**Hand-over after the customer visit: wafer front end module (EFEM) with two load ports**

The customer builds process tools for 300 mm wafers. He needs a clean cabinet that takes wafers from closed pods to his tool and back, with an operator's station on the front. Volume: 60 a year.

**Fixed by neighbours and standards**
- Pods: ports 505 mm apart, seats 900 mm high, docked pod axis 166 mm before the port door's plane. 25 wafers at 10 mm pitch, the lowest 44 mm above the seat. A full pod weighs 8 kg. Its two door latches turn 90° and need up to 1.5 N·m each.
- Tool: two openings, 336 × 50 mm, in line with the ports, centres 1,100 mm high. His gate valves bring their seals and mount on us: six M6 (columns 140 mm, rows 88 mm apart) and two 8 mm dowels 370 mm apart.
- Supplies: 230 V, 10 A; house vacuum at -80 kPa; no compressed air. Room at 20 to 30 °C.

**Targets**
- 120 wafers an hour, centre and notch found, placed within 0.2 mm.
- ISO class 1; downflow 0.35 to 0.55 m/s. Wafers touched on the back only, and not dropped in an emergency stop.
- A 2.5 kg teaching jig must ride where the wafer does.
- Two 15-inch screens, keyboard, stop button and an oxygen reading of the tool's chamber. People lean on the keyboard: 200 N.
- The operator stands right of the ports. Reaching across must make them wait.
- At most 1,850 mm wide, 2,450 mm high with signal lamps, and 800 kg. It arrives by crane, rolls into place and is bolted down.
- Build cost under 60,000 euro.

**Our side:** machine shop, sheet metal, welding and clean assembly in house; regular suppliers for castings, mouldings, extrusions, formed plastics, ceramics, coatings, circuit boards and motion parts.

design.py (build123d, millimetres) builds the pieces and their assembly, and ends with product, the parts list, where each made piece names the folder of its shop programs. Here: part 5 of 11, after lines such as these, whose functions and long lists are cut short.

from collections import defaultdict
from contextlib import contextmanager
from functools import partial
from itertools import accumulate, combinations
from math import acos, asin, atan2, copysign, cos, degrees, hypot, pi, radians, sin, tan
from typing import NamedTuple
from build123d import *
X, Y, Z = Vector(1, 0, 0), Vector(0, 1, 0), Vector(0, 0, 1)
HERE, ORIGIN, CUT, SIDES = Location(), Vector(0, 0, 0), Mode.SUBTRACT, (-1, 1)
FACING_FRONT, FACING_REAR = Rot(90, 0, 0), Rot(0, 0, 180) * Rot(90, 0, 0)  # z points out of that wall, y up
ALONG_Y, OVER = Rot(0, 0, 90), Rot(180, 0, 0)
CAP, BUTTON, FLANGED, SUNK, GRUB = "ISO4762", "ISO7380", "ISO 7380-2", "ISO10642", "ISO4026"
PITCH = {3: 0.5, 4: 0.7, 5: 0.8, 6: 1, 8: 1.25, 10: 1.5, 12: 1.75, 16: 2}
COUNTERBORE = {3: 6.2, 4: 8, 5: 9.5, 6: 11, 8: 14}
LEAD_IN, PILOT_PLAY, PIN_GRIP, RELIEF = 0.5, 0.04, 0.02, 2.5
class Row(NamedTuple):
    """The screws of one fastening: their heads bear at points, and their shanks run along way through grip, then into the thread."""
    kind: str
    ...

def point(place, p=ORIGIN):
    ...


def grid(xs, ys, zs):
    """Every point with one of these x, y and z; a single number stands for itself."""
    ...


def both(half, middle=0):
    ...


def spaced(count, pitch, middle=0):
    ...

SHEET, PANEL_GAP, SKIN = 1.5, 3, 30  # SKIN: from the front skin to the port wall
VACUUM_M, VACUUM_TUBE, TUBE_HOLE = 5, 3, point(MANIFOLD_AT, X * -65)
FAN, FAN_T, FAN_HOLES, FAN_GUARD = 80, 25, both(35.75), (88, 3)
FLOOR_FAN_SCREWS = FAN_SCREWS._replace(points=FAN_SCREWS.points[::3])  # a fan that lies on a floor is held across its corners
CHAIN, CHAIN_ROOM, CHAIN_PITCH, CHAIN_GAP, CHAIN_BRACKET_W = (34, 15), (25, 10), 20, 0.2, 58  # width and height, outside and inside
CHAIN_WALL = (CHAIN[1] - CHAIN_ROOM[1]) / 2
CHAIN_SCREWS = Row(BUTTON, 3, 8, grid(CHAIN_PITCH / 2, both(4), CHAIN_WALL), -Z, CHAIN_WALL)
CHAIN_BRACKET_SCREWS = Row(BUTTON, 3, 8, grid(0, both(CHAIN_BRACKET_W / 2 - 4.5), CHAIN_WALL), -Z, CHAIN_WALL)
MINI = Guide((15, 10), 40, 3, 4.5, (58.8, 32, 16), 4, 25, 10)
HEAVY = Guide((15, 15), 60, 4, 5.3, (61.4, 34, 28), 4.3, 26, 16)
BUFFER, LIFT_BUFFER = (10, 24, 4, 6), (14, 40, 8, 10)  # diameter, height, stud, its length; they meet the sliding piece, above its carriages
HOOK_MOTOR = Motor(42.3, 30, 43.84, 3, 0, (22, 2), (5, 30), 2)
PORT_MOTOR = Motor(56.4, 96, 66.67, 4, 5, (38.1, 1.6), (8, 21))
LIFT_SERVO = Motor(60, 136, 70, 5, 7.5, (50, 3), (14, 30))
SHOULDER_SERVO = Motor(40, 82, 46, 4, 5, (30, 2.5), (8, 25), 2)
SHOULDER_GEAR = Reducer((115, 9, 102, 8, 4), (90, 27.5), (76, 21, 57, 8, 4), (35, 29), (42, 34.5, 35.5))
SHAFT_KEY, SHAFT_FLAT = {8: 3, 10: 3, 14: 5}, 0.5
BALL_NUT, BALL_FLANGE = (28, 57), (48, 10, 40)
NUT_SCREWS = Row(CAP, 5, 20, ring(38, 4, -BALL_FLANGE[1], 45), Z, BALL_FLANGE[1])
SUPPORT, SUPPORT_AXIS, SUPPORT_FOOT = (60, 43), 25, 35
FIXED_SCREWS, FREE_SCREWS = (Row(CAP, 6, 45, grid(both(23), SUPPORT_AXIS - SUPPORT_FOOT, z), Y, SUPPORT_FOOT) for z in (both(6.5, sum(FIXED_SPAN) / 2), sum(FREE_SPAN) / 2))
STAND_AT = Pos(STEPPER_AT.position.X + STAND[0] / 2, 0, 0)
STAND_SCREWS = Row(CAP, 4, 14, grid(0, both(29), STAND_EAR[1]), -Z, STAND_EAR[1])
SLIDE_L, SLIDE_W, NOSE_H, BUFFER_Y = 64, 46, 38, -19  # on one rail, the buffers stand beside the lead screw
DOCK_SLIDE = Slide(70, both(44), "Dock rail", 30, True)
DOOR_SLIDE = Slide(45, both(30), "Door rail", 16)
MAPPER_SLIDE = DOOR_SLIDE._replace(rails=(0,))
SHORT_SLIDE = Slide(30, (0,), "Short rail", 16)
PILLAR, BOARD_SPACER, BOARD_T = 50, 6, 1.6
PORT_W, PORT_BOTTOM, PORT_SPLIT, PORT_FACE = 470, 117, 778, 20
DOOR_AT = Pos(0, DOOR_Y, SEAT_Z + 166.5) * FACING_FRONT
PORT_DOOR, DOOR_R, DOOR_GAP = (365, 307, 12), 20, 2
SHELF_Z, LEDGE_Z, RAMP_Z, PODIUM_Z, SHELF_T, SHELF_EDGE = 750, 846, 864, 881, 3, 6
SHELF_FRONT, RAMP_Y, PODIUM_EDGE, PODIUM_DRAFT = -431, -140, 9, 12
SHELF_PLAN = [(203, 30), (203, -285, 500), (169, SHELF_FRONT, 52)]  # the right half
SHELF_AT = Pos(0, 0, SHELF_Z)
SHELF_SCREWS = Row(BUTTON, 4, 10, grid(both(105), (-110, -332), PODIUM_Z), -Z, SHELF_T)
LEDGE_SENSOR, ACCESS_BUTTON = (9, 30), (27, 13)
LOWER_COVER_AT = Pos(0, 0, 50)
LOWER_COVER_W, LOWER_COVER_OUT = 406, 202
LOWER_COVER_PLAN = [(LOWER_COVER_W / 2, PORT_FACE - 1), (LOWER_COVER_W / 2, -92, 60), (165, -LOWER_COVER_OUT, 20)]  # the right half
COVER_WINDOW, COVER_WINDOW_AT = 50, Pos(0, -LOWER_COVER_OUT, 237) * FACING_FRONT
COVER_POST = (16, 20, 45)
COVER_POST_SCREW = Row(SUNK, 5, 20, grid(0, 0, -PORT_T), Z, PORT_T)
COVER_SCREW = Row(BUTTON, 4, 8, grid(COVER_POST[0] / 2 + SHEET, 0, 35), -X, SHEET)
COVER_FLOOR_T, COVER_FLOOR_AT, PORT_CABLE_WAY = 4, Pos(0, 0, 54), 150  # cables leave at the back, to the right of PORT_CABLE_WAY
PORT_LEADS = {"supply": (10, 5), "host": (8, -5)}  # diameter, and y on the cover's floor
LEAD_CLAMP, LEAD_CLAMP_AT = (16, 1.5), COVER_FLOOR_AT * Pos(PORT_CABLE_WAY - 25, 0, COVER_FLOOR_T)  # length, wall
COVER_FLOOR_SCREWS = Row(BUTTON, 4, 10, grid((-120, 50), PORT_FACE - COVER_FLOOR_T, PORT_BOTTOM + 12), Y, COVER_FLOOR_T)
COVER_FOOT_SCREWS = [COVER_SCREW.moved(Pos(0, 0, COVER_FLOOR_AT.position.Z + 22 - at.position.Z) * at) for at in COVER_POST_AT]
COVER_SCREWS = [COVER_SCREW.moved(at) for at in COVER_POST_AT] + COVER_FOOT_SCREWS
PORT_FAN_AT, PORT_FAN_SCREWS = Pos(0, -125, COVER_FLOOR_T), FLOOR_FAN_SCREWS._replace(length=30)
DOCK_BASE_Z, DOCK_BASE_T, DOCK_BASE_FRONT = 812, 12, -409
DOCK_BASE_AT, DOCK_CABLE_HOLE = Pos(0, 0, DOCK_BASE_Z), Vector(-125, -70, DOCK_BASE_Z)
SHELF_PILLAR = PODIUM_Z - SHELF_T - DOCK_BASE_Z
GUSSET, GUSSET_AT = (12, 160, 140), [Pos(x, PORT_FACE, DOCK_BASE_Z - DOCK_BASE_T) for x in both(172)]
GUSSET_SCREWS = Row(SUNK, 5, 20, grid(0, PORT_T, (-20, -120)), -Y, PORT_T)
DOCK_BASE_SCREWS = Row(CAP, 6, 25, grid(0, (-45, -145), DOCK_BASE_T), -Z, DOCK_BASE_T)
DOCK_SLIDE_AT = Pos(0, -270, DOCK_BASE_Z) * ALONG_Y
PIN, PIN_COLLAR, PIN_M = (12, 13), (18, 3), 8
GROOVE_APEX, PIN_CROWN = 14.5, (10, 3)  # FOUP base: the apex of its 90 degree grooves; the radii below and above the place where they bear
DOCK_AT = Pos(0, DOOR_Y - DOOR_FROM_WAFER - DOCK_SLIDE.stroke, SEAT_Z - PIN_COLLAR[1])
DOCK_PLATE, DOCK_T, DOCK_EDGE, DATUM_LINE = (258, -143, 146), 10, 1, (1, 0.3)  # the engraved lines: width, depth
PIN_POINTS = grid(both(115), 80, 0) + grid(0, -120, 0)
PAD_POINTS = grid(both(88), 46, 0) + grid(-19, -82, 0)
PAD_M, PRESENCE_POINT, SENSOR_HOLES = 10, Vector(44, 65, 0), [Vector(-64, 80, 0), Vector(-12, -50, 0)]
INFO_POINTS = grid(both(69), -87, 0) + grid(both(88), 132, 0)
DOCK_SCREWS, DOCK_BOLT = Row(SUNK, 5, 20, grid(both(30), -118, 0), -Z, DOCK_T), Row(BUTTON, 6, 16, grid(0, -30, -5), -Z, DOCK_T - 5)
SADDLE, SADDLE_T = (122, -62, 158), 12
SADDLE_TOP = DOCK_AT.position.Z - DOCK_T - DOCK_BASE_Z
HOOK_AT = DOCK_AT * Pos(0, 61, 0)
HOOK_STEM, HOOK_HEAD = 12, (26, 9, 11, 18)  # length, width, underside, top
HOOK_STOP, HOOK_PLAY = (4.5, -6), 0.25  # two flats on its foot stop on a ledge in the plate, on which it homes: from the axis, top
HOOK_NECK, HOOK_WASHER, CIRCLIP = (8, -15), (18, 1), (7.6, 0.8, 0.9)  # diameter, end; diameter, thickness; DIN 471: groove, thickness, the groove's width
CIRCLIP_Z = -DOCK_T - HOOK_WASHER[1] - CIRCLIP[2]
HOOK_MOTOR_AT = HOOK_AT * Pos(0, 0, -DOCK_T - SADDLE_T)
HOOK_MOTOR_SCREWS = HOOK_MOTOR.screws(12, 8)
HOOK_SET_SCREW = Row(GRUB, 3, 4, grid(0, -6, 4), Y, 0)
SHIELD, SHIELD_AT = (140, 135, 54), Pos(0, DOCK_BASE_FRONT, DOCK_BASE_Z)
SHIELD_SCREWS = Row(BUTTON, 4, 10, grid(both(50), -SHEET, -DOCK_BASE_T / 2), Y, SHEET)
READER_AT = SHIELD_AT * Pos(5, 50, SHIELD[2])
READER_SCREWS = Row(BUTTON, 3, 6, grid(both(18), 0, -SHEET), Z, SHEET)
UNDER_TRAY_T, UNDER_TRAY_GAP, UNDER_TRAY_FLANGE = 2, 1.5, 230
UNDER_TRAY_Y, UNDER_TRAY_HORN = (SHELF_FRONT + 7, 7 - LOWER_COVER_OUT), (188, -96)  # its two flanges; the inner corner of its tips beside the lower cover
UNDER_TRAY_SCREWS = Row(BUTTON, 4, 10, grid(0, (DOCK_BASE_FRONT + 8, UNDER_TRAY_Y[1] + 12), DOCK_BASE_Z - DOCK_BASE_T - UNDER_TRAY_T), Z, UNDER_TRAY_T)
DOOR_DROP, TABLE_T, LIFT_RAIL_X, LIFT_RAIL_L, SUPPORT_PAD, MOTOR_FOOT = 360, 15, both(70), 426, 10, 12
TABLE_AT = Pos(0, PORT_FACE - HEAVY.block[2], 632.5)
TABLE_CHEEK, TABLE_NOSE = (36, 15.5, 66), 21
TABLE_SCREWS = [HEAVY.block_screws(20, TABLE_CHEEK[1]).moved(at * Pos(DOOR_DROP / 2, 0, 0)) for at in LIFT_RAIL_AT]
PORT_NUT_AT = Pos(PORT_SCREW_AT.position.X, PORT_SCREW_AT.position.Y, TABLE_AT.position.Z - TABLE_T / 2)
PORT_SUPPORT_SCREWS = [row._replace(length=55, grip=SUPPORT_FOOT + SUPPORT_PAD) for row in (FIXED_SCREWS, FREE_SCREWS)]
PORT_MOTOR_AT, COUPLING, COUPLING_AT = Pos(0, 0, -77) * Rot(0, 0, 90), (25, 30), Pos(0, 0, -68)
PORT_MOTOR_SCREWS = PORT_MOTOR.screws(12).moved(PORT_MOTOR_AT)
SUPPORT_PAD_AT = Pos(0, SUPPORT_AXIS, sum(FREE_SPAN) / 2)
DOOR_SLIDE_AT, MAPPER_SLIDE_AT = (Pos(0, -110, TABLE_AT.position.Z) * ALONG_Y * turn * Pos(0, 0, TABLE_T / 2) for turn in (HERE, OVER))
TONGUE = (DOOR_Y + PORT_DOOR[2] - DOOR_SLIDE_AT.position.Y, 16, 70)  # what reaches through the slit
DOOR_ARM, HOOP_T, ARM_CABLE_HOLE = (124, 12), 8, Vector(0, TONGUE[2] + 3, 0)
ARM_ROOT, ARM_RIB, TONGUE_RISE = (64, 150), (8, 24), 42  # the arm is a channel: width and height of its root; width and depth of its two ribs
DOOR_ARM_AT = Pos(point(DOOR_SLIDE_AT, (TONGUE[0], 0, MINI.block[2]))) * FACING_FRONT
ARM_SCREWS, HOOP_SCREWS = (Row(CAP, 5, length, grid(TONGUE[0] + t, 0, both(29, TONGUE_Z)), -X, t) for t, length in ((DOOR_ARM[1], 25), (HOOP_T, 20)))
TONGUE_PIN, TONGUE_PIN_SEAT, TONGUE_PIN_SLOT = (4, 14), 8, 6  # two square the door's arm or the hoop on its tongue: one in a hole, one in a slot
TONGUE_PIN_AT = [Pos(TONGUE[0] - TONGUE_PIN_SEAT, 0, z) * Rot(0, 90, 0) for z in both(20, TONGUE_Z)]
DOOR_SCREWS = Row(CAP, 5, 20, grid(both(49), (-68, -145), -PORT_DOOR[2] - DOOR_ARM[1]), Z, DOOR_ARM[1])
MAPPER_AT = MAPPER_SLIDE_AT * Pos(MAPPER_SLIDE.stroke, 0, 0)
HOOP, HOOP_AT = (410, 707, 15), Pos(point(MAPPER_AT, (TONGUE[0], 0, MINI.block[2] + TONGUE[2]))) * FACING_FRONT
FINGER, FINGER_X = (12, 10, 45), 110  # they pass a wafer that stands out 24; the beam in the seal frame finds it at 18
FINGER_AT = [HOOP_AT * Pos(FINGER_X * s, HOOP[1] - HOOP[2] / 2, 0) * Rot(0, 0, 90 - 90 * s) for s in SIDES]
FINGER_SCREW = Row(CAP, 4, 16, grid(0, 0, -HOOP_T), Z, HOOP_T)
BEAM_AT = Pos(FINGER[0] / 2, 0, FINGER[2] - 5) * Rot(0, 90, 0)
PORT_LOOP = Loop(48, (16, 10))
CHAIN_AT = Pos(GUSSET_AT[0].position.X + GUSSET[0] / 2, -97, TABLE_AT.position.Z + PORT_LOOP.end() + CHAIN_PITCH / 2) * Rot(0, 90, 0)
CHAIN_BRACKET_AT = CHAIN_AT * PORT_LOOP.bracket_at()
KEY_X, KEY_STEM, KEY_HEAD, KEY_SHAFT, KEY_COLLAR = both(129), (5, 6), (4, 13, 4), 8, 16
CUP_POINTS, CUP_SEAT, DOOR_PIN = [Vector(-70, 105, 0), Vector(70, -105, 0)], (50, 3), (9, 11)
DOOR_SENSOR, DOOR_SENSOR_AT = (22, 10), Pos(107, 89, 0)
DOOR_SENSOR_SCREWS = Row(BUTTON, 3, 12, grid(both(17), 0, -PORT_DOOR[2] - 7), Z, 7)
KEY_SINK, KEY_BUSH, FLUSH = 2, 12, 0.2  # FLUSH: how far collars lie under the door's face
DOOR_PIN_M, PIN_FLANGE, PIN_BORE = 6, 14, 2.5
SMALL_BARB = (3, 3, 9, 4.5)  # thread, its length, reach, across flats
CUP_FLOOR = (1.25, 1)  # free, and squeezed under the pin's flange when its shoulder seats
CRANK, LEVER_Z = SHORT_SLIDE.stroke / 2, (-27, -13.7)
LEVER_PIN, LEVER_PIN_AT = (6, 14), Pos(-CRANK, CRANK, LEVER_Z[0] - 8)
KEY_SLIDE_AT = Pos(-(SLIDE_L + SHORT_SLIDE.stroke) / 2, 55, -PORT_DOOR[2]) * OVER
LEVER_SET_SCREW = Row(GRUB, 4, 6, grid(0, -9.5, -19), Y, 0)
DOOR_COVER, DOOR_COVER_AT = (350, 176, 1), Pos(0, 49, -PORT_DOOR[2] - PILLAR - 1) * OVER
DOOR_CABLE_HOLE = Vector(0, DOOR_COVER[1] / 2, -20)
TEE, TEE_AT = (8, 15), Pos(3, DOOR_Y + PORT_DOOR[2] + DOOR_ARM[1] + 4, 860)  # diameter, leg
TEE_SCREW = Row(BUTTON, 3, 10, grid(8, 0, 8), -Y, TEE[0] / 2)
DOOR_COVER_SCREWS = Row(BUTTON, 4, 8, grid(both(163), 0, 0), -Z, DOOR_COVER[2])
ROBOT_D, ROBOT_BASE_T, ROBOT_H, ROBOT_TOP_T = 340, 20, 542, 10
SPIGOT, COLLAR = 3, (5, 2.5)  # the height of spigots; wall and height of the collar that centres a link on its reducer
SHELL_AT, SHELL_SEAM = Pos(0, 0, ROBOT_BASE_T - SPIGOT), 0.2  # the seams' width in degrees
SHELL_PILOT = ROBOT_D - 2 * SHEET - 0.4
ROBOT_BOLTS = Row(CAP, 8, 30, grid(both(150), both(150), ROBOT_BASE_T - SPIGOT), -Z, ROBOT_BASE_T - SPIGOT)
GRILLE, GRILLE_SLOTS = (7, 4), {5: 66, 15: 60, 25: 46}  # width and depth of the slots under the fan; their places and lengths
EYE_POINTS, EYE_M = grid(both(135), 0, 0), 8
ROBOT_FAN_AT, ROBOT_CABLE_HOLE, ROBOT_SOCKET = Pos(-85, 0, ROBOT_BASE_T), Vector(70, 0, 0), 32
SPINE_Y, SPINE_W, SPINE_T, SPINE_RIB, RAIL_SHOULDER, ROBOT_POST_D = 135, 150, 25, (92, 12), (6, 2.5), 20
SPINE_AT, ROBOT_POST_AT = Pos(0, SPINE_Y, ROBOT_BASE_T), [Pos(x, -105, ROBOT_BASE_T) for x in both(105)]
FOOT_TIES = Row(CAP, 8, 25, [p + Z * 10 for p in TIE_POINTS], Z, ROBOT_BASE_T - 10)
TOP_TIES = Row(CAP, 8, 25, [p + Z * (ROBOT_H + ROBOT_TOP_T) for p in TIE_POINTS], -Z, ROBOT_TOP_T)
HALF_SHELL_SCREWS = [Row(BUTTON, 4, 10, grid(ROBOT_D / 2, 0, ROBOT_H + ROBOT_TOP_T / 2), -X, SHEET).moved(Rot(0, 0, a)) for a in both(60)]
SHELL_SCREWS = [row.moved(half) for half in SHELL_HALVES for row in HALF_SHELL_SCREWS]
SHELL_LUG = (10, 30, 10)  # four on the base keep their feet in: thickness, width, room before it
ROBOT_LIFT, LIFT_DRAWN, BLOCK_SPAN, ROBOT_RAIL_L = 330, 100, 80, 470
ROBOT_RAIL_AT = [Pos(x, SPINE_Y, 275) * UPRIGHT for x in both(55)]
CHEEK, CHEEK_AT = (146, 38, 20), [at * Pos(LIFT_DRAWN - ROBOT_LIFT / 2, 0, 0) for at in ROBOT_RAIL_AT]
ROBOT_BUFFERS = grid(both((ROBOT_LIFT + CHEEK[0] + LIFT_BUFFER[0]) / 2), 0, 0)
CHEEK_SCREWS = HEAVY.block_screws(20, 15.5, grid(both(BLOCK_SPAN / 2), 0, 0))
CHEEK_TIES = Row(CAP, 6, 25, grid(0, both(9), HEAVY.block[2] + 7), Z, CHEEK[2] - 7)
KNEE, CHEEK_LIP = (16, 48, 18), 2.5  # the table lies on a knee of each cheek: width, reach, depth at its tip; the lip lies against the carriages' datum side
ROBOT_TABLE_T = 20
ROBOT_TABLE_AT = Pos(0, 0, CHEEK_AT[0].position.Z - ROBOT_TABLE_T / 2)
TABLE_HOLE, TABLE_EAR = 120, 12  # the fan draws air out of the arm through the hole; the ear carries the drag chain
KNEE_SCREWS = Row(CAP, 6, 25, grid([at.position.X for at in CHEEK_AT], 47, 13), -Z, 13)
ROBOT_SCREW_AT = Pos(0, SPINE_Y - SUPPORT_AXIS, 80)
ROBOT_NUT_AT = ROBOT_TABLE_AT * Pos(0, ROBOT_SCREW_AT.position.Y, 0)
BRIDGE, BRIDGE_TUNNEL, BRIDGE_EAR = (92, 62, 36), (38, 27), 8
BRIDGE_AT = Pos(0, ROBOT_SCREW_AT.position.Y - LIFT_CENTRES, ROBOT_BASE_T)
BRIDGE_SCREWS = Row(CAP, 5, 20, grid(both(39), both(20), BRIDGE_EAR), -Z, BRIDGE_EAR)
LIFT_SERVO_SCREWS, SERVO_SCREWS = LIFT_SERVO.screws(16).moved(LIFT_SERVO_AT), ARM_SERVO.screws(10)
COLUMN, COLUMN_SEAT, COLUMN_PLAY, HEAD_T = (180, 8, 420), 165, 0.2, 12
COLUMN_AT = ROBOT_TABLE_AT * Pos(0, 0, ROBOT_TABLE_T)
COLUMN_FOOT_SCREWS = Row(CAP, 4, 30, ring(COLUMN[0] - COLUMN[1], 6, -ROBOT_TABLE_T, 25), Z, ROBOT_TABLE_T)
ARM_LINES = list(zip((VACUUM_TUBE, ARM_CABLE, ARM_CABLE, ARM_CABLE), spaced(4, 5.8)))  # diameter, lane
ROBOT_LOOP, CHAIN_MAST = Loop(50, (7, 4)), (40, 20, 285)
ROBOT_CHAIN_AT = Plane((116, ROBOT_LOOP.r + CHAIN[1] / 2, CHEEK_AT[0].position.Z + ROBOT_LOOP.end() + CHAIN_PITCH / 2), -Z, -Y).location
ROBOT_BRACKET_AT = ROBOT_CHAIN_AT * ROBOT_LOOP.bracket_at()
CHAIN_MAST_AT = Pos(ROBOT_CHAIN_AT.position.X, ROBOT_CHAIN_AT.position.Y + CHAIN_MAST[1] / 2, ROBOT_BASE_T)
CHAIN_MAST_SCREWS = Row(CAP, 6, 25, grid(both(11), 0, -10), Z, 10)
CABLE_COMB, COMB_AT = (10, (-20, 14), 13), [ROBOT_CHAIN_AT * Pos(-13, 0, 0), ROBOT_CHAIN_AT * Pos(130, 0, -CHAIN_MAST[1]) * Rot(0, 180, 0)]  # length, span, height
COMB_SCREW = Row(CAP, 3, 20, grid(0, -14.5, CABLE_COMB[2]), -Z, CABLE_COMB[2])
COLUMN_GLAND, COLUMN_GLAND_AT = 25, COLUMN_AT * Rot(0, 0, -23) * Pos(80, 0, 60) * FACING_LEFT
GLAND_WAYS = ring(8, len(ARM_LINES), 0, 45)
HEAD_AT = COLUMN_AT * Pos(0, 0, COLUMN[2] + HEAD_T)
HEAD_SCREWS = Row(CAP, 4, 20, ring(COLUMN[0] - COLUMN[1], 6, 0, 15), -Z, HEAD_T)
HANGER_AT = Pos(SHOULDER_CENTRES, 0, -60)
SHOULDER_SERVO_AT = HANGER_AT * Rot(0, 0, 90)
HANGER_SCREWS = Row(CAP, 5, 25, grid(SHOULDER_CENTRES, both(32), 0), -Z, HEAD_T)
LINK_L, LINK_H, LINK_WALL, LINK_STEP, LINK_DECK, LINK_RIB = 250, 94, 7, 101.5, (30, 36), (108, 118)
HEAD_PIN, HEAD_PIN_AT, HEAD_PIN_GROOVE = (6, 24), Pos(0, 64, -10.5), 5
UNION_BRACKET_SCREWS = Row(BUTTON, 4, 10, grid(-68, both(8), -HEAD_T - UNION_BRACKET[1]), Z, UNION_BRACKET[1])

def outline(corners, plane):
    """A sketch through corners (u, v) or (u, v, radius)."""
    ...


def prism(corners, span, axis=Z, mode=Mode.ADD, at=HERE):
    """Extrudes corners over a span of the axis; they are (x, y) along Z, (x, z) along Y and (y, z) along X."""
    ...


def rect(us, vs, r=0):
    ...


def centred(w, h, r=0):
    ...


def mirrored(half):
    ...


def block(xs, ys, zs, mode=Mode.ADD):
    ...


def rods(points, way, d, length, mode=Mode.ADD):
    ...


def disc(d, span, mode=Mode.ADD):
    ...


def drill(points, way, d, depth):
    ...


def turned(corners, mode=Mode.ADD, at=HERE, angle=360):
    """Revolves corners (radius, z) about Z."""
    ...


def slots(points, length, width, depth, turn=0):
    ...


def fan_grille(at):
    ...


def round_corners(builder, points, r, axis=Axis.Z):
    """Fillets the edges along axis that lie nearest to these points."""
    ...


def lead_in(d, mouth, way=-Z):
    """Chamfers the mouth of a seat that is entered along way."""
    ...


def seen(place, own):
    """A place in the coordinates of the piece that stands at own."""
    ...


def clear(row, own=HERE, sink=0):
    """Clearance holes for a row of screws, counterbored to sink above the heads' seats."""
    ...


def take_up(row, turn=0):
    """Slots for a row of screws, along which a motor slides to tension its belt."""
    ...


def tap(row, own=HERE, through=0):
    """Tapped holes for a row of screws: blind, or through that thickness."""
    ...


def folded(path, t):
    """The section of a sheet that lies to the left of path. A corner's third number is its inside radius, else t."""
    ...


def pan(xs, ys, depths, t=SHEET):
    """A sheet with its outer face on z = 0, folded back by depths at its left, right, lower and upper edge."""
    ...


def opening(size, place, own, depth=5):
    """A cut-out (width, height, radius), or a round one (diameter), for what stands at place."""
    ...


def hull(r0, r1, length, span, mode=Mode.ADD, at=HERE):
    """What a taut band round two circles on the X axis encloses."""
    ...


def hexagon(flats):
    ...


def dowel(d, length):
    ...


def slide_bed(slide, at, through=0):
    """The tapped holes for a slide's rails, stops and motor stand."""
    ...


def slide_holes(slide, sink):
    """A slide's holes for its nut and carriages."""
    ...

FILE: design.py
def make_under_tray():
    t, (front, rear), half, high = UNDER_TRAY_T, UNDER_TRAY_Y, UNDER_TRAY_FLANGE / 2, DOCK_BASE_Z - DOCK_BASE_T - SHELF_Z
    (first, second), (horn, tip) = UNDER_TRAY_SCREWS.points, UNDER_TRAY_HORN
    with BuildPart() as tray:
        with BuildSketch():
            add(outline(mirrored(SHELF_PLAN)[::-1], Plane.XY))
            offset(amount=-SHELF_T - UNDER_TRAY_GAP)
        extrude(amount=t)
        prism(mirrored([(LOWER_COVER_PLAN[2][0] - 12, rear - 2 * t, 10), (horn, tip), (PORT_W, tip), (PORT_W, SKIN)]), (0, t), mode=CUT)
        block(both(half + t), (SHELF_FRONT, front + 2 * t), (0, t), CUT)
        prism(folded([(first.Y + 7, high), (front, high), (front, 0), (rear, 0), (rear, high - t), (second.Y + 8, high - t)], t), both(half), X)
        clear(UNDER_TRAY_SCREWS, SHELF_AT)
        drill([Y * first.Y], Z, COUNTERBORE[UNDER_TRAY_SCREWS.m], t)  # way for the front screw
    return tray.part


def snap_in(size, proud):
    """A unit that snaps into the shelf cover from above."""
    w, length = size
    with BuildPart() as unit:
        prism(centred(w + 2, length + 2, 4), (0, proud))
        prism(centred(w, length, 3), (-16, 0))
        prism(mirrored([(w / 2 + 0.5, -SHELF_T), (w / 2 - 0.5, -10)]), both(2), Y)
    return unit.part


def make_ledge_sensor():
    return snap_in(LEDGE_SENSOR, 0.8)


def make_access_button():
    return snap_in(ACCESS_BUTTON, 1.5)


def make_lower_cover():
    with BuildPart() as cover:
        prism(folded(mirrored(LOWER_COVER_PLAN)[::-1], SHEET), (0, SHELF_Z - 1 - LOWER_COVER_AT.position.Z))
        opening((COVER_WINDOW, COVER_WINDOW, 4), COVER_WINDOW_AT, LOWER_COVER_AT)
        for row in COVER_SCREWS:
            clear(row, LOWER_COVER_AT)
    return cover.part


def make_cover_floor():
    t, (_, knee, corner), side = COVER_FLOOR_T, LOWER_COVER_PLAN, LOWER_COVER_W / 2 - SHEET
    edge, back, high = side - 2 * t, PORT_FACE - 2 * t, COVER_FLOOR_SCREWS.points[0].Z + 10 - COVER_FLOOR_AT.position.Z
    with BuildPart() as floor:
        prism(mirrored([(edge, back), (edge, *knee[1:]), (corner[0] - 2 * t, corner[1] + 2 * SHEET, corner[2])]), (0, t))
        prism(folded([(back - t, 0), (PORT_FACE, 0), (PORT_FACE, high)], t), (-edge, PORT_CABLE_WAY), X)
        for s, row in zip(SIDES, COVER_FOOT_SCREWS):
            prism(folded([(s * (edge - t), 0), (s * side, 0), (s * side, 32)][::s], t), both(20, row.points[0].Y), Y)
            tap(row, COVER_FLOOR_AT, through=t)
        fan_grille(PORT_FAN_AT)
        tap(PORT_FAN_SCREWS.moved(PORT_FAN_AT), through=t)
        clear(COVER_FLOOR_SCREWS, COVER_FLOOR_AT)
    return floor.part


def make_twin_cable_clamp():
    length, wall = LEAD_CLAMP
    with BuildPart() as clamp:
        prism(centred(length, 24, 2), (0, wall))
        for grown, mode in ((2 * wall, Mode.ADD), (0, CUT)):
            for d, y in PORT_LEADS.values():
                prism(rect(both((d + grown) / 2, y), both((d + grown) / 2, wall + d / 2), 3 + grown / 2), both(length / 2), X, mode)
    return clamp.part


def make_cover_window():
    with BuildPart() as pane:
        prism(centred(COVER_WINDOW + 24, COVER_WINDOW + 24, 4), (-3, 0))
    return pane.part


def make_cover_post():
    with BuildPart() as post:
        prism(centred(*COVER_POST[:2]), (0, COVER_POST[2]))
        tap(COVER_POST_SCREW)
        tap(COVER_SCREW, through=COVER_POST[0])
    return post.part


def make_dock_gusset():
    t, reach, drop = GUSSET
    with BuildPart() as gusset:
        prism([(0, 0), (-reach, 0), (-reach, -25), (-25, -drop), (0, -drop)], both(t / 2), X)
        tap(GUSSET_SCREWS)
        tap(DOCK_BASE_SCREWS)
        tap(CHAIN_SCREWS.moved(CHAIN_AT), GUSSET_AT[0], through=t)
    return gusset.part


def make_dock_base():
    with BuildPart() as base:
        prism(mirrored([(190, -1), (190, -270, 100), (158, DOCK_BASE_FRONT, 30)]), (-DOCK_BASE_T, 0))
        opening(44, Pos(DOCK_CABLE_HOLE), DOCK_BASE_AT, depth=DOCK_BASE_T)
        for at in GUSSET_AT:
            clear(DOCK_BASE_SCREWS.moved(at), DOCK_BASE_AT)
        slide_bed(DOCK_SLIDE, seen(DOCK_SLIDE_AT, DOCK_BASE_AT), DOCK_BASE_T)
        tap(SHELF_SCREWS, DOCK_BASE_AT, through=SHELF_PILLAR + DOCK_BASE_T)
        tap(SHIELD_SCREWS.moved(SHIELD_AT), DOCK_BASE_AT)
        tap(UNDER_TRAY_SCREWS, DOCK_BASE_AT, through=DOCK_BASE_T)
    return base.part


def make_dock_saddle():
    width, front, rear = SADDLE
    motor = seen(HOOK_MOTOR_AT, DOCK_SLIDE_AT)
    with BuildPart() as saddle:
        block((0, SLIDE_L), both(width / 2), (MINI.block[2], SADDLE_TOP))
        prism(rect((front, rear), both(width / 2), 6), (SADDLE_TOP - SADDLE_T, SADDLE_TOP))
        slide_holes(DOCK_SLIDE, SADDLE_TOP)
        drill([motor.position], Z, HOOK_MOTOR.pilot[0] + 0.1, SADDLE_T)
        clear(HOOK_MOTOR_SCREWS.moved(motor), sink=SADDLE_T)
        left, right, *inner = (point(seen(DOCK_AT, DOCK_SLIDE_AT), p - Z * DOCK_T) for p in (*PAD_POINTS, PRESENCE_POINT))
        drill(inner, -Z, 8.5, SADDLE_T)  # sensor leads
        for p in (left, right):
            prism(rect(both(4, p.X), both(50, p.Y), 3.5), (SADDLE_TOP - SADDLE_T, SADDLE_TOP), mode=CUT)
        for row in (DOCK_SCREWS, DOCK_BOLT):
            tap(row.moved(DOCK_AT), DOCK_SLIDE_AT)
    return saddle.part


def make_dock_plate():
    width, front, rear = DOCK_PLATE
    with BuildPart() as plate:
        prism(mirrored([(width / 2, rear, 8), (width / 2, front, 36)]), (-DOCK_T, 0))
        chamfer(plate.edges().group_by(Axis.Z)[-1], DOCK_EDGE)
        for size in ((PORT_W, DATUM_LINE[0]), (DATUM_LINE[0], PORT_W)):
            prism(centred(*size), (-DATUM_LINE[1], 0), mode=CUT)
        drill(PIN_POINTS, -Z, PIN_M, DOCK_T)
        drill(PAD_POINTS + [PRESENCE_POINT], -Z, PAD_M, DOCK_T)
        drill([PRESENCE_POINT], -Z, 22, 3)
        drill(INFO_POINTS, -Z, 12, 3)  # seats for lock-out pins
        drill(INFO_POINTS + SENSOR_HOLES, -Z, 6, DOCK_T)
        hook, (ledge, top), r = seen(HOOK_AT, DOCK_AT), HOOK_STOP, HOOK_STEM / 2 + 1
        prism(centred(2 * r, 2 * r, 6), (top, 0), mode=CUT, at=hook)
        prism([(0.5 - r, -ledge, 2.1), (r - 0.5, -ledge, 2.1), (r - 0.5, r - 0.5, 6), (0.5 - r, r - 0.5, 6)], (-DOCK_T, top), mode=CUT, at=hook)
        clear(DOCK_SCREWS)
        clear(DOCK_BOLT)
        drill(DOCK_BOLT.points, Z, 20, DOCK_T)
    return plate.part


def threaded_end(m, tip, shoulder):
    """The outline of a turned thread: a chamfer at its tip, and a relief before the shoulder above it."""
    r, root = m / 2, m / 2 - 0.7 * PITCH[m]
    return [(root, tip), (r, tip + r - root), (r, shoulder - RELIEF), (root, shoulder - RELIEF), (root, shoulder)]


def pin_end():
    """The outline of a kinematic pin from its collar to its tip."""
    (d, high), t = PIN, PIN_COLLAR[1]
    return [(d / 2, t), (d / 2, t + GROOVE_APEX - d / 2, PIN_CROWN[0]), (GROOVE_APEX - high, t + high, PIN_CROWN[1]), (0, t + high)]


def make_kinematic_pin():
    collar, t = PIN_COLLAR
    with BuildPart() as pin:
        turned([(0, 1 - DOCK_T), *threaded_end(PIN_M, 1 - DOCK_T, 0), (collar / 2, 0), (collar / 2, t), *pin_end()])
        for s in SIDES:  # spanner flats
            block(sorted((8 * s, collar * s)), both(collar), (0, t), CUT)
    return pin.part


def make_seating_pad():
    with BuildPart() as pad:
        turned([(0, -DOCK_T), (PAD_M / 2, -DOCK_T), (PAD_M / 2, 0), (8.5, 0), (8.5, 3, 1), (4, 3), (4, 6, 1.5), (0, 6)])
    return pad.part


def make_presence_sensor():
    with BuildPart() as sensor:
        disc(PAD_M, (-DOCK_T, -3))
        disc(21, (-3, -0.2))
    return sensor.part


def make_pod_hook():
    (length, width, under, top), shaft_end = HOOK_HEAD, HOOK_MOTOR.shaft[1] - DOCK_T - SADDLE_T
    with BuildPart() as hook:
        disc(HOOK_STEM, (1 - DOCK_T, under))
        disc(HOOK_NECK[0], (HOOK_NECK[1], 0))
        turned(rect((CIRCLIP[0] / 2, HOOK_STEM), (CIRCLIP_Z, CIRCLIP_Z + CIRCLIP[2])), CUT)
        flat, out = HOOK_PLAY - HOOK_STOP[0], HOOK_STEM
        prism([(out, -out), (out, flat), (flat, flat, -flat), (flat, out), (-out, out), (-out, -out)], (-DOCK_T, HOOK_STOP[1] + 2 * HOOK_PLAY), mode=CUT)
        prism(centred(length, width, 3), (under, top))
        prism(centred(6, HOOK_STEM), (top - 3, top), mode=CUT)
        disc(HOOK_MOTOR.shaft[0], (HOOK_NECK[1], shaft_end + 1), CUT)
        tap(HOOK_SET_SCREW, through=6)
    return hook.part


def make_hook_washer():
    with BuildPart() as washer:
        turned(rect((HOOK_NECK[0] / 2 + 0.1, HOOK_WASHER[0] / 2), (0, HOOK_WASHER[1])))
    return washer.part


def make_hook_circlip():
    groove, t, _ = CIRCLIP
    with BuildPart() as clip:
        disc(groove + 3, (0, t))
        prism(rect(both(3.2), (0, 7), 1), (0, t))
        Hole(groove / 2)
        block(both(0.4), (0, groove), (0, t), CUT)
        drill(grid(both(1.8), 5.4, 0), Z, 1.2, t)
    return clip.part


def make_dock_shield():
    width, length, high = SHIELD
    with BuildPart() as shield:
        prism(folded([(length, high), (-SHEET, high), (-SHEET, -DOCK_BASE_T)], SHEET), both(width / 2), X)
        clear(SHIELD_SCREWS)
        clear(READER_SCREWS.moved(READER_AT), SHIELD_AT)
    return shield.part


def make_tag_reader():
    with BuildPart() as reader:
        prism(centred(50, 26, 2), (0, 7))
        tap(READER_SCREWS)
    return reader.part


def make_lift_table():
    width, t, high = TABLE_CHEEK
    inner, outer = LIFT_RAIL_X[1] - width / 2 - 4, LIFT_RAIL_X[1] + width / 2
    nut = seen(PORT_NUT_AT, TABLE_AT)
    ear, flank = nut.position.X + 27, CHAIN_BRACKET_AT.position.X
    with BuildPart() as table:
        prism([(-inner, TABLE_NOSE), (inner, TABLE_NOSE), (inner, 0, 3.5), (outer + 4, 0, 3.5), (outer + 4, 14), (ear, 14, 6), (ear, -34, 10), (inner, -56, 20),
               (inner, -134, 6), (flank, -134, 6), (flank, -52, 20), (-outer, -t), (-outer, 0), (-inner, 0, 3.5)], both(TABLE_T / 2))
        for x in LIFT_RAIL_X:
            block(both(width / 2, x), (-t, 0), both(high / 2))
        for row in TABLE_SCREWS:
            clear(row, TABLE_AT)
        drill([nut.position], Z, BALL_NUT[0], TABLE_T)
        lead_in(BALL_NUT[0], nut.position, Z)
        tap(NUT_SCREWS.moved(nut), through=TABLE_T)
        for slide, at in ((DOOR_SLIDE, DOOR_SLIDE_AT), (MAPPER_SLIDE, MAPPER_SLIDE_AT)):
            slide_bed(slide, seen(at, TABLE_AT), TABLE_T)
        tap(CHAIN_BRACKET_SCREWS.moved(CHAIN_BRACKET_AT), TABLE_AT)
    return table.part


def drag_chain(loop):
    r, bend, middle, bent = loop.r, loop.bend(), sum(loop.legs()) / 2, round(pi * loop.r / CHAIN_PITCH)
    links = [Pos(bend - (k + 0.5) * CHAIN_PITCH, 0, z) for count, z in zip(loop.links, loop.legs()) for k in range(count)]
    links += [Pos(bend, 0, middle) * Rot(0, turn, 0) * Pos(0, 0, r) for turn in spaced(bent, 180 / bent, 90)]
    with BuildPart() as chain:
        for (width, high), mode in ((CHAIN, Mode.ADD), (CHAIN_ROOM, CUT)):
            turned(rect(both(high / 2, r), both(width / 2)), mode, Pos(bend, 0, middle) * FACING_FRONT * Rot(0, 0, -90), 180)
            for start, z in zip((0, loop.end()), loop.legs()):
                block((start, bend), both(width / 2), both(high / 2, z), mode)
        with Locations(*links):
            Box(0.55 * CHAIN_PITCH, CHAIN_ROOM[0], 1.5 * CHAIN[1], mode=CUT)  # between the cross bars
        for s in SIDES:
            drill([point(at, Y * s * CHAIN[0] / 2) for at in links], Y * -s, 0.4 * CHAIN[1], 0.8)  # pins
        block((0, CHAIN_PITCH), both(CHAIN_ROOM[0] / 2), (0, CHAIN_WALL))  # fixed end
        clear(CHAIN_SCREWS)
    return chain.part


def make_drag_chain():
    return drag_chain(PORT_LOOP)


def make_chain_bracket():
    inner, high = CHAIN[0] / 2 + CHAIN_GAP, CHAIN_WALL + CHAIN_GAP + CHAIN[1]
    with BuildPart() as bracket:
        prism(mirrored([(CHAIN_PITCH / 2, 0), (CHAIN_PITCH / 2, high, CHAIN[1] / 2)]), both(inner + CHAIN_WALL), Y)
        block(both(CHAIN_PITCH), both(inner), (0, high), CUT)
        prism(centred(CHAIN_PITCH, CHAIN_BRACKET_W, 3), (0, CHAIN_WALL))
        clear(CHAIN_BRACKET_SCREWS)
    return bracket.part


def make_lift_motor_bracket():
    face, back = PORT_MOTOR_AT.position.Z, SUPPORT_AXIS + SUPPORT_PAD
    with BuildPart() as bracket:
        prism([(back, 0), (SUPPORT_AXIS, 0), (SUPPORT_AXIS, face + MOTOR_FOOT), (-30, face + MOTOR_FOOT), (-30, face), (back, face)], both(SUPPORT[0] / 2), X)
        disc(PORT_MOTOR.pilot[0] + 0.1, (face, face + MOTOR_FOOT), CUT)
        lead_in(PORT_MOTOR.pilot[0] + 0.1, Z * face, Z)
        tap(PORT_MOTOR_SCREWS)
        clear(PORT_SUPPORT_SCREWS[0])
    return bracket.part


def make_support_pad():
    with BuildPart() as pad:
        block(both(SUPPORT[0] / 2), (0, SUPPORT_PAD), both(10))
        clear(PORT_SUPPORT_SCREWS[1], SUPPORT_PAD_AT)
    return pad.part


def tongue(start):
    """It rises from x = start to its full height."""
    reach, t, high = TONGUE
    base = MINI.block[2]
    prism([(0, base), (reach, base), (reach, base + high), (start + TONGUE_RISE, base + high, 12), (start, NOSE_H, 12), (0, NOSE_H)], both(t / 2), Y)
    tap(ARM_SCREWS)
    drill([at.position + X * TONGUE_PIN_SEAT for at in TONGUE_PIN_AT], -X, TONGUE_PIN[0] - PIN_GRIP, TONGUE_PIN_SEAT + 2)


def tongue_pin_ways(slide_at, own):
    (d, length), (hole, slot) = TONGUE_PIN, (slide_at * at for at in TONGUE_PIN_AT)
    opening(d + PIN_GRIP, hole, own, 2 * length)
    slots([seen(slot, own).position], TONGUE_PIN_SLOT, d + PIN_GRIP, length, 90)


def make_tongue_pin():
    return dowel(*TONGUE_PIN)


def make_tongue_slide():
    base = MINI.block[2]
    with BuildPart() as slide:
        block((0, SLIDE_L), both(DOOR_SLIDE.rails[1] + 17), (base, base + DOOR_SLIDE.block_screws().grip))
        block((0, SLIDE_L), both(13), (base, NOSE_H))
        tongue(12)
        slide_holes(DOOR_SLIDE, 0)
    return slide.part


def make_mapper_slide():
    with BuildPart() as slide:
        block((0, SLIDE_L), both(SLIDE_W / 2), (MINI.block[2], NOSE_H))
        tongue(SLIDE_L + 8)
        slide_holes(MAPPER_SLIDE, NOSE_H)
    return slide.part


def make_door_arm():
    (width, t), edge = DOOR_ARM, ARM_ROOT[0] / 2
    high = point(DOOR_AT, DOOR_SCREWS.points[0]).Z + 12 - DOOR_ARM_AT.position.Z
    with BuildPart() as arm:
        prism(mirrored([(edge, 0), (edge, ARM_ROOT[1], 30), (width / 2, high - 110, 30), (width / 2, high, 5)]), (-t, 0))
        for x in both(edge - ARM_RIB[0] / 2):
            block(both(ARM_RIB[0] / 2, x), (0, high), (-t - ARM_RIB[1], -t))
        drill([seen(TEE_AT, DOOR_ARM_AT).position], X, VACUUM_TUBE + 2, width)  # the lower cup's tube
        opening((16, 8, 3), Pos(ARM_CABLE_HOLE + Y), HERE, depth=t)
        clear(ARM_SCREWS.moved(DOOR_SLIDE_AT), DOOR_ARM_AT)
        tongue_pin_ways(DOOR_SLIDE_AT, DOOR_ARM_AT)
        clear(DOOR_SCREWS.moved(DOOR_AT), DOOR_ARM_AT)
        tap(TEE_SCREW.moved(TEE_AT), DOOR_ARM_AT)
    return arm.part


def make_port_door():
    w, h, t = PORT_DOOR
    with BuildPart() as door:
        prism(centred(w, h, DOOR_R), (-t, 0))
        drill(grid(KEY_X, 0, 0), -Z, KEY_COLLAR + 1, KEY_SINK)
        drill(grid(KEY_X, 0, 0), -Z, KEY_BUSH, t)
        drill(CUP_POINTS, -Z, *CUP_SEAT)
        drill(CUP_POINTS, -Z, DOOR_PIN_M, t)
        opening((*DOOR_SENSOR, 4), DOOR_SENSOR_AT, HERE, depth=t)
        tap(DOOR_SCREWS, through=t)
        slide_bed(SHORT_SLIDE, KEY_SLIDE_AT)
        tap(DOOR_COVER_SCREWS.moved(DOOR_COVER_AT), through=PILLAR + 8)
        tap(DOOR_SENSOR_SCREWS.moved(DOOR_SENSOR_AT))
    return door.part


def make_door_sensor():
    back = -PORT_DOOR[2]
    with BuildPart() as sensor:
        prism(centred(DOOR_SENSOR[0] - 0.2, DOOR_SENSOR[1] - 0.2, 4), (back, -0.3))
        prism(centred(44, 14, 2), (back - DOOR_SENSOR_SCREWS.grip, back))
        clear(DOOR_SENSOR_SCREWS)
    return sensor.part


def make_suction_cup():
    floor, top, bore = -CUP_SEAT[1], CUP_FLOOR[0] - CUP_SEAT[1], DOOR_PIN[0] / 2 + 0.1
    with BuildPart() as cup:
        turned([(bore, floor), (12, floor), (18, 0.5), (17, 1), (11.5, top), (bore, top)])
    return cup.part


def make_hose_tee():
    d, leg = TEE
    with BuildPart() as tee:
        prism(rect((0, 12), (0, 12), 3), (-d / 2, 0), Y)
        for size, mode in ((d, Mode.ADD), (2, CUT)):
            rods([Z * -leg], Z, size, 2 * leg, mode)
            rods([ORIGIN], X, size - 0.2, leg, mode)
        clear(TEE_SCREW)
    return tee.part

def make_registration_pin():
    (d, proud), seat, end = DOOR_PIN, -CUP_SEAT[1], -PORT_DOOR[2]
    with BuildPart() as pin:
        turned([(0, end), *threaded_end(DOOR_PIN_M, end, seat),
                (d / 2, seat), (d / 2, seat + CUP_FLOOR[1]), (PIN_FLANGE / 2, seat + CUP_FLOOR[1]), (PIN_FLANGE / 2, -FLUSH), (d / 2, -FLUSH), (d / 2, proud, 3), (0, proud)])
        disc(SMALL_BARB[0], (end, end + SMALL_BARB[1] + 2), CUT)
        disc(PIN_BORE, (end, 2), CUT)  # vacuum comes in from the barb and leaves into the cup
        drill([Vector(-d, 0, 1)], X, 1.5, 2 * d)
    return pin.part


def make_latch_key():
    (stem, neck), (w, h, t) = KEY_STEM, KEY_HEAD
    with BuildPart() as key:
        disc(KEY_SHAFT - PILOT_PLAY, (LEVER_Z[0], -1))
        disc(KEY_COLLAR, (0.1 - KEY_SINK, -FLUSH))
        disc(stem, (-1, neck))
        prism(centred(w, h, 1), (neck, neck + t))
        block(both(KEY_SHAFT), (-KEY_SHAFT, SHAFT_FLAT - KEY_SHAFT / 2), (LEVER_Z[0], LEVER_Z[1] - 1), CUT)
    return key.part


def make_key_bush():
    back = -PORT_DOOR[2]
    with BuildPart() as bush:
        disc(KEY_BUSH + 0.1, (back, -KEY_SINK))
        disc(KEY_COLLAR, (LEVER_Z[1] + 0.1, back))
        Hole(KEY_SHAFT / 2)
    return bush.part


def make_key_lever():
    with BuildPart() as lever:
        disc(18, LEVER_Z)
        hull(9, 6, hypot(CRANK, CRANK), (LEVER_Z[0], LEVER_Z[0] + 6), at=Rot(0, 0, 135))
        disc(KEY_SHAFT, LEVER_Z, CUT)
        drill([LEVER_PIN_AT.position], Z, LEVER_PIN[0] - PIN_GRIP, LEVER_PIN[1])
        drill([p - Y for p in LEVER_SET_SCREW.points], Y, LEVER_SET_SCREW.m, 8)
    return lever.part


def make_lever_pin():
    return dowel(*LEVER_PIN)


def make_key_rod():
    base = MINI.block[2]
    pins = [point(seen(Pos(x, 0, 0) * LEVER_PIN_AT, KEY_SLIDE_AT)) for x in KEY_X]
    with BuildPart() as rod:
        block((0, SLIDE_L), (-SLIDE_W / 2, 28), (base, NOSE_H))
        prism(rect((pins[0].X - 10, pins[1].X + 10), (24, pins[0].Y + 7), 2), (base, base + 6))
        round_corners(rod, grid((0, SLIDE_L), 24, base + 3), 3.5)
        for p in pins:
            prism(rect(both(LEVER_PIN[0] / 2 + 0.03, p.X), (p.Y - 11, p.Y + 12), 3), (base, base + 6), mode=CUT)
        slide_holes(SHORT_SLIDE, NOSE_H)
        slots([STAND_SCREWS.moved(STAND_AT).points[1] - Y * 4], 18, 10, NOSE_H, 90)  # way for a screw and its key
    return rod.part


def make_door_cover():
    w, h, t = DOOR_COVER
    with BuildPart() as cover:
        pan(both(w / 2), both(h / 2), [PILLAR + t - 0.5] * 4, t)
        drill([DOOR_CABLE_HOLE], -Y, 20, 2 * t)
        clear(DOOR_COVER_SCREWS)
    return cover.part


def hoop_outline():
    w, h, band = HOOP
    prism(mirrored([(30, 0, 5), (w / 2, 40, 10), (w / 2, h, 10)]), (-HOOP_T, 0))
    prism(rect(both(w / 2 - band), (TONGUE[2], h - band), 8), (-HOOP_T, 0), mode=CUT)


def make_mapper_hoop():
    with BuildPart() as hoop:
        hoop_outline()
        clear(HOOP_SCREWS.moved(MAPPER_AT), HOOP_AT)
        tongue_pin_ways(MAPPER_AT, HOOP_AT)
        for at in FINGER_AT:
            clear(FINGER_SCREW.moved(at), HOOP_AT)
    return hoop.part


def make_mapper_finger():
    with BuildPart() as finger:
        prism(centred(*FINGER[:2]), (0, FINGER[2]))
        tap(FINGER_SCREW)
        drill([BEAM_AT.position], -X, 4, FINGER[0])
    return finger.part


def make_beam_head():
    with BuildPart() as head:
        disc(4, (-FINGER[0], 0))
        prism(hexagon(7), (0, 4))
    return head.part


# ---- Robot
def make_robot_base():
    fan, (t, width, room), face, top = ROBOT_FAN_AT.position, SHELL_LUG, ROBOT_D / 2 + 0.1, (ROBOT_BASE_T - SPIGOT, ROBOT_BASE_T)
    with BuildPart() as base:
        prism(centred(ROBOT_D, ROBOT_D, 20), (0, ROBOT_BASE_T - SPIGOT))
        disc(SHELL_PILOT, (0, ROBOT_BASE_T))
        for turn in spaced(4, 90):
            prism(rect((face - room, face), both(ROBOT_D / 4)), top, mode=CUT, at=Rot(0, 0, turn))
            prism(rect((face, face + t), both(width / 2), 2), top, at=Rot(0, 0, turn))
        drill([fan], -Z, FAN - 4, ROBOT_BASE_T - GRILLE[1])
        for y, length in GRILLE_SLOTS.items():
            slots(grid(fan.X, both(y), 0), length, *GRILLE)
        drill([ROBOT_CABLE_HOLE], Z, ROBOT_SOCKET, ROBOT_BASE_T)
        clear(ROBOT_BOLTS)
        clear(FOOT_TIES, sink=ROBOT_BASE_T)
        tap(FLOOR_FAN_SCREWS.moved(ROBOT_FAN_AT))
        tap(BRIDGE_SCREWS.moved(BRIDGE_AT))
        clear(CHAIN_MAST_SCREWS.moved(CHAIN_MAST_AT), sink=ROBOT_BASE_T)
    return base.part


def make_robot_spine():
    span, edge = (0, ROBOT_H - ROBOT_BASE_T), ROBOT_RAIL_AT[0].position.X + HEAVY.rail[0] / 2
    with BuildPart() as spine:
        block(both(SPINE_W / 2), (0, SPINE_T - SPINE_RIB[1]), span)
        block(both(SPINE_RIB[0] / 2), (0, SPINE_T), span)
        block((edge, edge + RAIL_SHOULDER[0]), (-RAIL_SHOULDER[1], 0), span)  # the master rail lies against it
        for row in (FOOT_TIES, TOP_TIES, FIXED_SCREWS.moved(ROBOT_SCREW_AT), FREE_SCREWS.moved(ROBOT_SCREW_AT),
                    *(HEAVY.rail_screws(ROBOT_RAIL_L).moved(at) for at in ROBOT_RAIL_AT)):
            tap(row, SPINE_AT)
        drill([point(seen(ROBOT_RAIL_AT[0], SPINE_AT), p) for p in ROBOT_BUFFERS], Y, LIFT_BUFFER[2], SPINE_T)
    return spine.part


def make_robot_post():
    with BuildPart() as post:
        disc(ROBOT_POST_D, (0, ROBOT_H - ROBOT_BASE_T))
        for row in (FOOT_TIES, TOP_TIES):
            tap(row, ROBOT_POST_AT[0])
    return post.part


def make_chain_mast():
    w, t, high = CHAIN_MAST
    with BuildPart() as mast:
        prism(centred(w, t), (0, high))
        tap(CHAIN_MAST_SCREWS)
        for row in (CHAIN_SCREWS.moved(ROBOT_CHAIN_AT), *(COMB_SCREW.moved(at) for at in COMB_AT)):
            tap(row, CHAIN_MAST_AT)
    return mast.part


def make_robot_chain():
    return drag_chain(ROBOT_LOOP)


def make_cable_comb():
    length, span, high = CABLE_COMB
    with BuildPart() as comb:
        prism(rect(both(length / 2), span, 2), (0, high))
        for d, lane in ARM_LINES:
            drill([Vector(-length / 2, lane, CHAIN[1] / 2)], X, d, length)
        clear(COMB_SCREW)
    return comb.part


def make_column_gland():
    with BuildPart() as gland:
        prism(hexagon(30), (0, 6))
        turned([(0, -10), (COLUMN_GLAND / 2, -10), (COLUMN_GLAND / 2, 6), (14, 6), (14, 28, 5), (0, 28)])
        disc(COLUMN_GLAND - 6, (-10, 10), CUT)
        for (d, _), way in zip(ARM_LINES, GLAND_WAYS):
            drill([way], Z, d, 28)
    return gland.part


def make_robot_top():
    own = Pos(0, 0, ROBOT_H)
    with BuildPart() as top:
        turned(rect((COLUMN[0] / 2 + 1.5, SHELL_PILOT / 2), (0, ROBOT_TOP_T)))
        drill(EYE_POINTS, Z, EYE_M, ROBOT_TOP_T)  # for eye bolts
        clear(TOP_TIES, own)
        for row in SHELL_SCREWS:
            tap(row, own)
    return top.part


def make_robot_shell():
    with BuildPart() as shell:
        turned(rect((ROBOT_D / 2 - SHEET, ROBOT_D / 2), (0, ROBOT_H + ROBOT_TOP_T - SHELL_AT.position.Z)), at=Rot(0, 0, SHELL_SEAM / 2 - 90), angle=180 - SHELL_SEAM)
        for row in HALF_SHELL_SCREWS:
            clear(row, SHELL_AT)
    return shell.part


def make_motor_bridge():
    (w, deep, high), pilot = BRIDGE, LIFT_SERVO.pilot[0] + PILOT_PLAY
    with BuildPart() as bridge:
        prism(centred(w, deep, 3), (0, BRIDGE_EAR))
        prism(centred(deep, deep), (0, high))
        block(both(BRIDGE_TUNNEL[0] / 2), both(deep), (0, BRIDGE_TUNNEL[1]), CUT)
        disc(BRIDGE_TUNNEL[0] - 2, (0, high), CUT)
        disc(pilot, (high - LIFT_SERVO.pilot[1] - 1, high), CUT)
        lead_in(pilot, Z * high)
        tap(LIFT_SERVO_SCREWS)
        take_up(BRIDGE_SCREWS, 90)
    return bridge.part


def make_robot_cheek():
    (length, width, t), (knee, reach, tip), back, seat = CHEEK, KNEE, HEAVY.block[2], -ROBOT_TABLE_T / 2
    with BuildPart() as cheek:
        prism(centred(length, width), (back - CHEEK_LIP, back + t))
        block(both(length), (-HEAVY.block[1] / 2, width), (0, back), CUT)
        prism([(seat, back + t), (seat, back + t + reach), (seat - tip, back + t + reach), (-length / 2, back + t)], both(knee / 2), Y)
        clear(CHEEK_SCREWS, sink=CHEEK[2])
        clear(CHEEK_TIES, sink=CHEEK[2])
        tap(KNEE_SCREWS.moved(ROBOT_TABLE_AT), CHEEK_AT[0])
    return cheek.part


def column_spigot(at):
    r = (COLUMN_SEAT - COLUMN_PLAY) / 2
    turned([(r - SPIGOT, 0), (r, 0), (r, SPIGOT - LEAD_IN), (r - LEAD_IN, SPIGOT), (r - SPIGOT, SPIGOT)], at=at)


def make_robot_table():
    back, nut, span = SPINE_Y - HEAVY.block[2] - CHEEK[2], seen(ROBOT_NUT_AT, ROBOT_TABLE_AT), (0, ROBOT_TABLE_T)
    edge, ear = CHEEK_AT[1].position.X + CHEEK[1] / 2, ROBOT_BRACKET_AT.position
    with BuildPart() as table:
        disc(COLUMN[0], span)
        prism(mirrored([(edge, 0), (edge, back), (28, back, 8), (28, nut.position.Y + 20, 6)]), span)
        round_corners(table, grid(both(edge), back / 2, ROBOT_TABLE_T / 2), 12)
        prism(rect((0, ear.X + CHAIN_BRACKET_W / 2), (ear.Y - TABLE_EAR, ear.Y)), span)
        round_corners(table, grid(COLUMN[0] / 3, (ear.Y, ear.Y - TABLE_EAR), ROBOT_TABLE_T / 2), 8)
        tap(CHAIN_BRACKET_SCREWS.moved(ROBOT_BRACKET_AT), ROBOT_TABLE_AT)
        column_spigot(Pos(0, 0, ROBOT_TABLE_T))
        disc(TABLE_HOLE, span, CUT)
        clear(KNEE_SCREWS, sink=ROBOT_TABLE_T - KNEE_SCREWS.grip)
        drill([nut.position], Z, BALL_NUT[0], ROBOT_TABLE_T)
        lead_in(BALL_NUT[0], nut.position, Z)
        tap(NUT_SCREWS.moved(nut))
        clear(COLUMN_FOOT_SCREWS.moved(COLUMN_AT), ROBOT_TABLE_AT)
        for at in CHEEK_AT:
            tap(CHEEK_TIES.moved(at), ROBOT_TABLE_AT)
    return table.part


def make_robot_column():
    d, wall, high = COLUMN
    with BuildPart() as column:
        turned(rect((d / 2 - wall, d / 2), (0, high)))
        for z in (0, high):
            disc(COLUMN_SEAT, both(SPIGOT + 1, z), CUT)
        opening(COLUMN_GLAND, COLUMN_GLAND_AT, COLUMN_AT, 2 * wall)
        tap(COLUMN_FOOT_SCREWS)
        tap(HEAD_SCREWS.moved(HEAD_AT), COLUMN_AT)
    return column.part


def make_column_head():
    with BuildPart() as head:
        turned(rect((SHOULDER_GEAR.body[0] / 2, COLUMN[0] / 2), (-HEAD_T, 0)))
        column_spigot(Pos(0, 0, -HEAD_T) * OVER)
        lead_in(SHOULDER_GEAR.body[0], ORIGIN)
        tap(SHOULDER_GEAR.flange_screws(), through=HEAD_T)
        opening(HEAD_PIN[0] - PIN_GRIP, HEAD_PIN_AT, HERE, HEAD_T)
        clear(HEAD_SCREWS)
        take_up(HANGER_SCREWS)
        tap(UNION_BRACKET_SCREWS, through=HEAD_T)
    return head.part


def make_motor_hanger():
    high, pilot = -HANGER_AT.position.Z - HEAD_T, SHOULDER_SERVO.pilot[0] + PILOT_PLAY
    with BuildPart() as hanger:
        prism(mirrored([(10, -38), (20.5, -21, 4), (20.5, 21, 4), (10, 38)]), (0, 6))
        for s in SIDES:
            block(both(10), sorted((26 * s, 38 * s)), (0, high))
        disc(pilot, (0, 6), CUT)
        lead_in(pilot, ORIGIN, Z)
        tap(SERVO_SCREWS.moved(SHOULDER_SERVO_AT), HANGER_AT, through=6)
        tap(HANGER_SCREWS, HANGER_AT)
    return hanger.part


def link_half_width(radii, x):
    return radii[0] + (radii[1] - radii[0]) * x / LINK_L


def lid_screws(radii, top):
    """On the middle of a link's wall, for its top lid or for the belt lid under it."""
    inset = LINK_WALL / 2
    first, stations, z, way = (inset - radii[0], (LINK_L / 2,), LINK_H + SHEET, -Z) if top else (LINK_RIB[1] - 5, (200,), -SHEET, Z)
    sides = [Vector(x, s * (link_half_width(radii, x) - inset), z) for x in stations for s in SIDES]
    return Row(BUTTON, 3, 8, grid((first, LINK_L + radii[1] - inset), 0, z) + sides, way, SHEET)
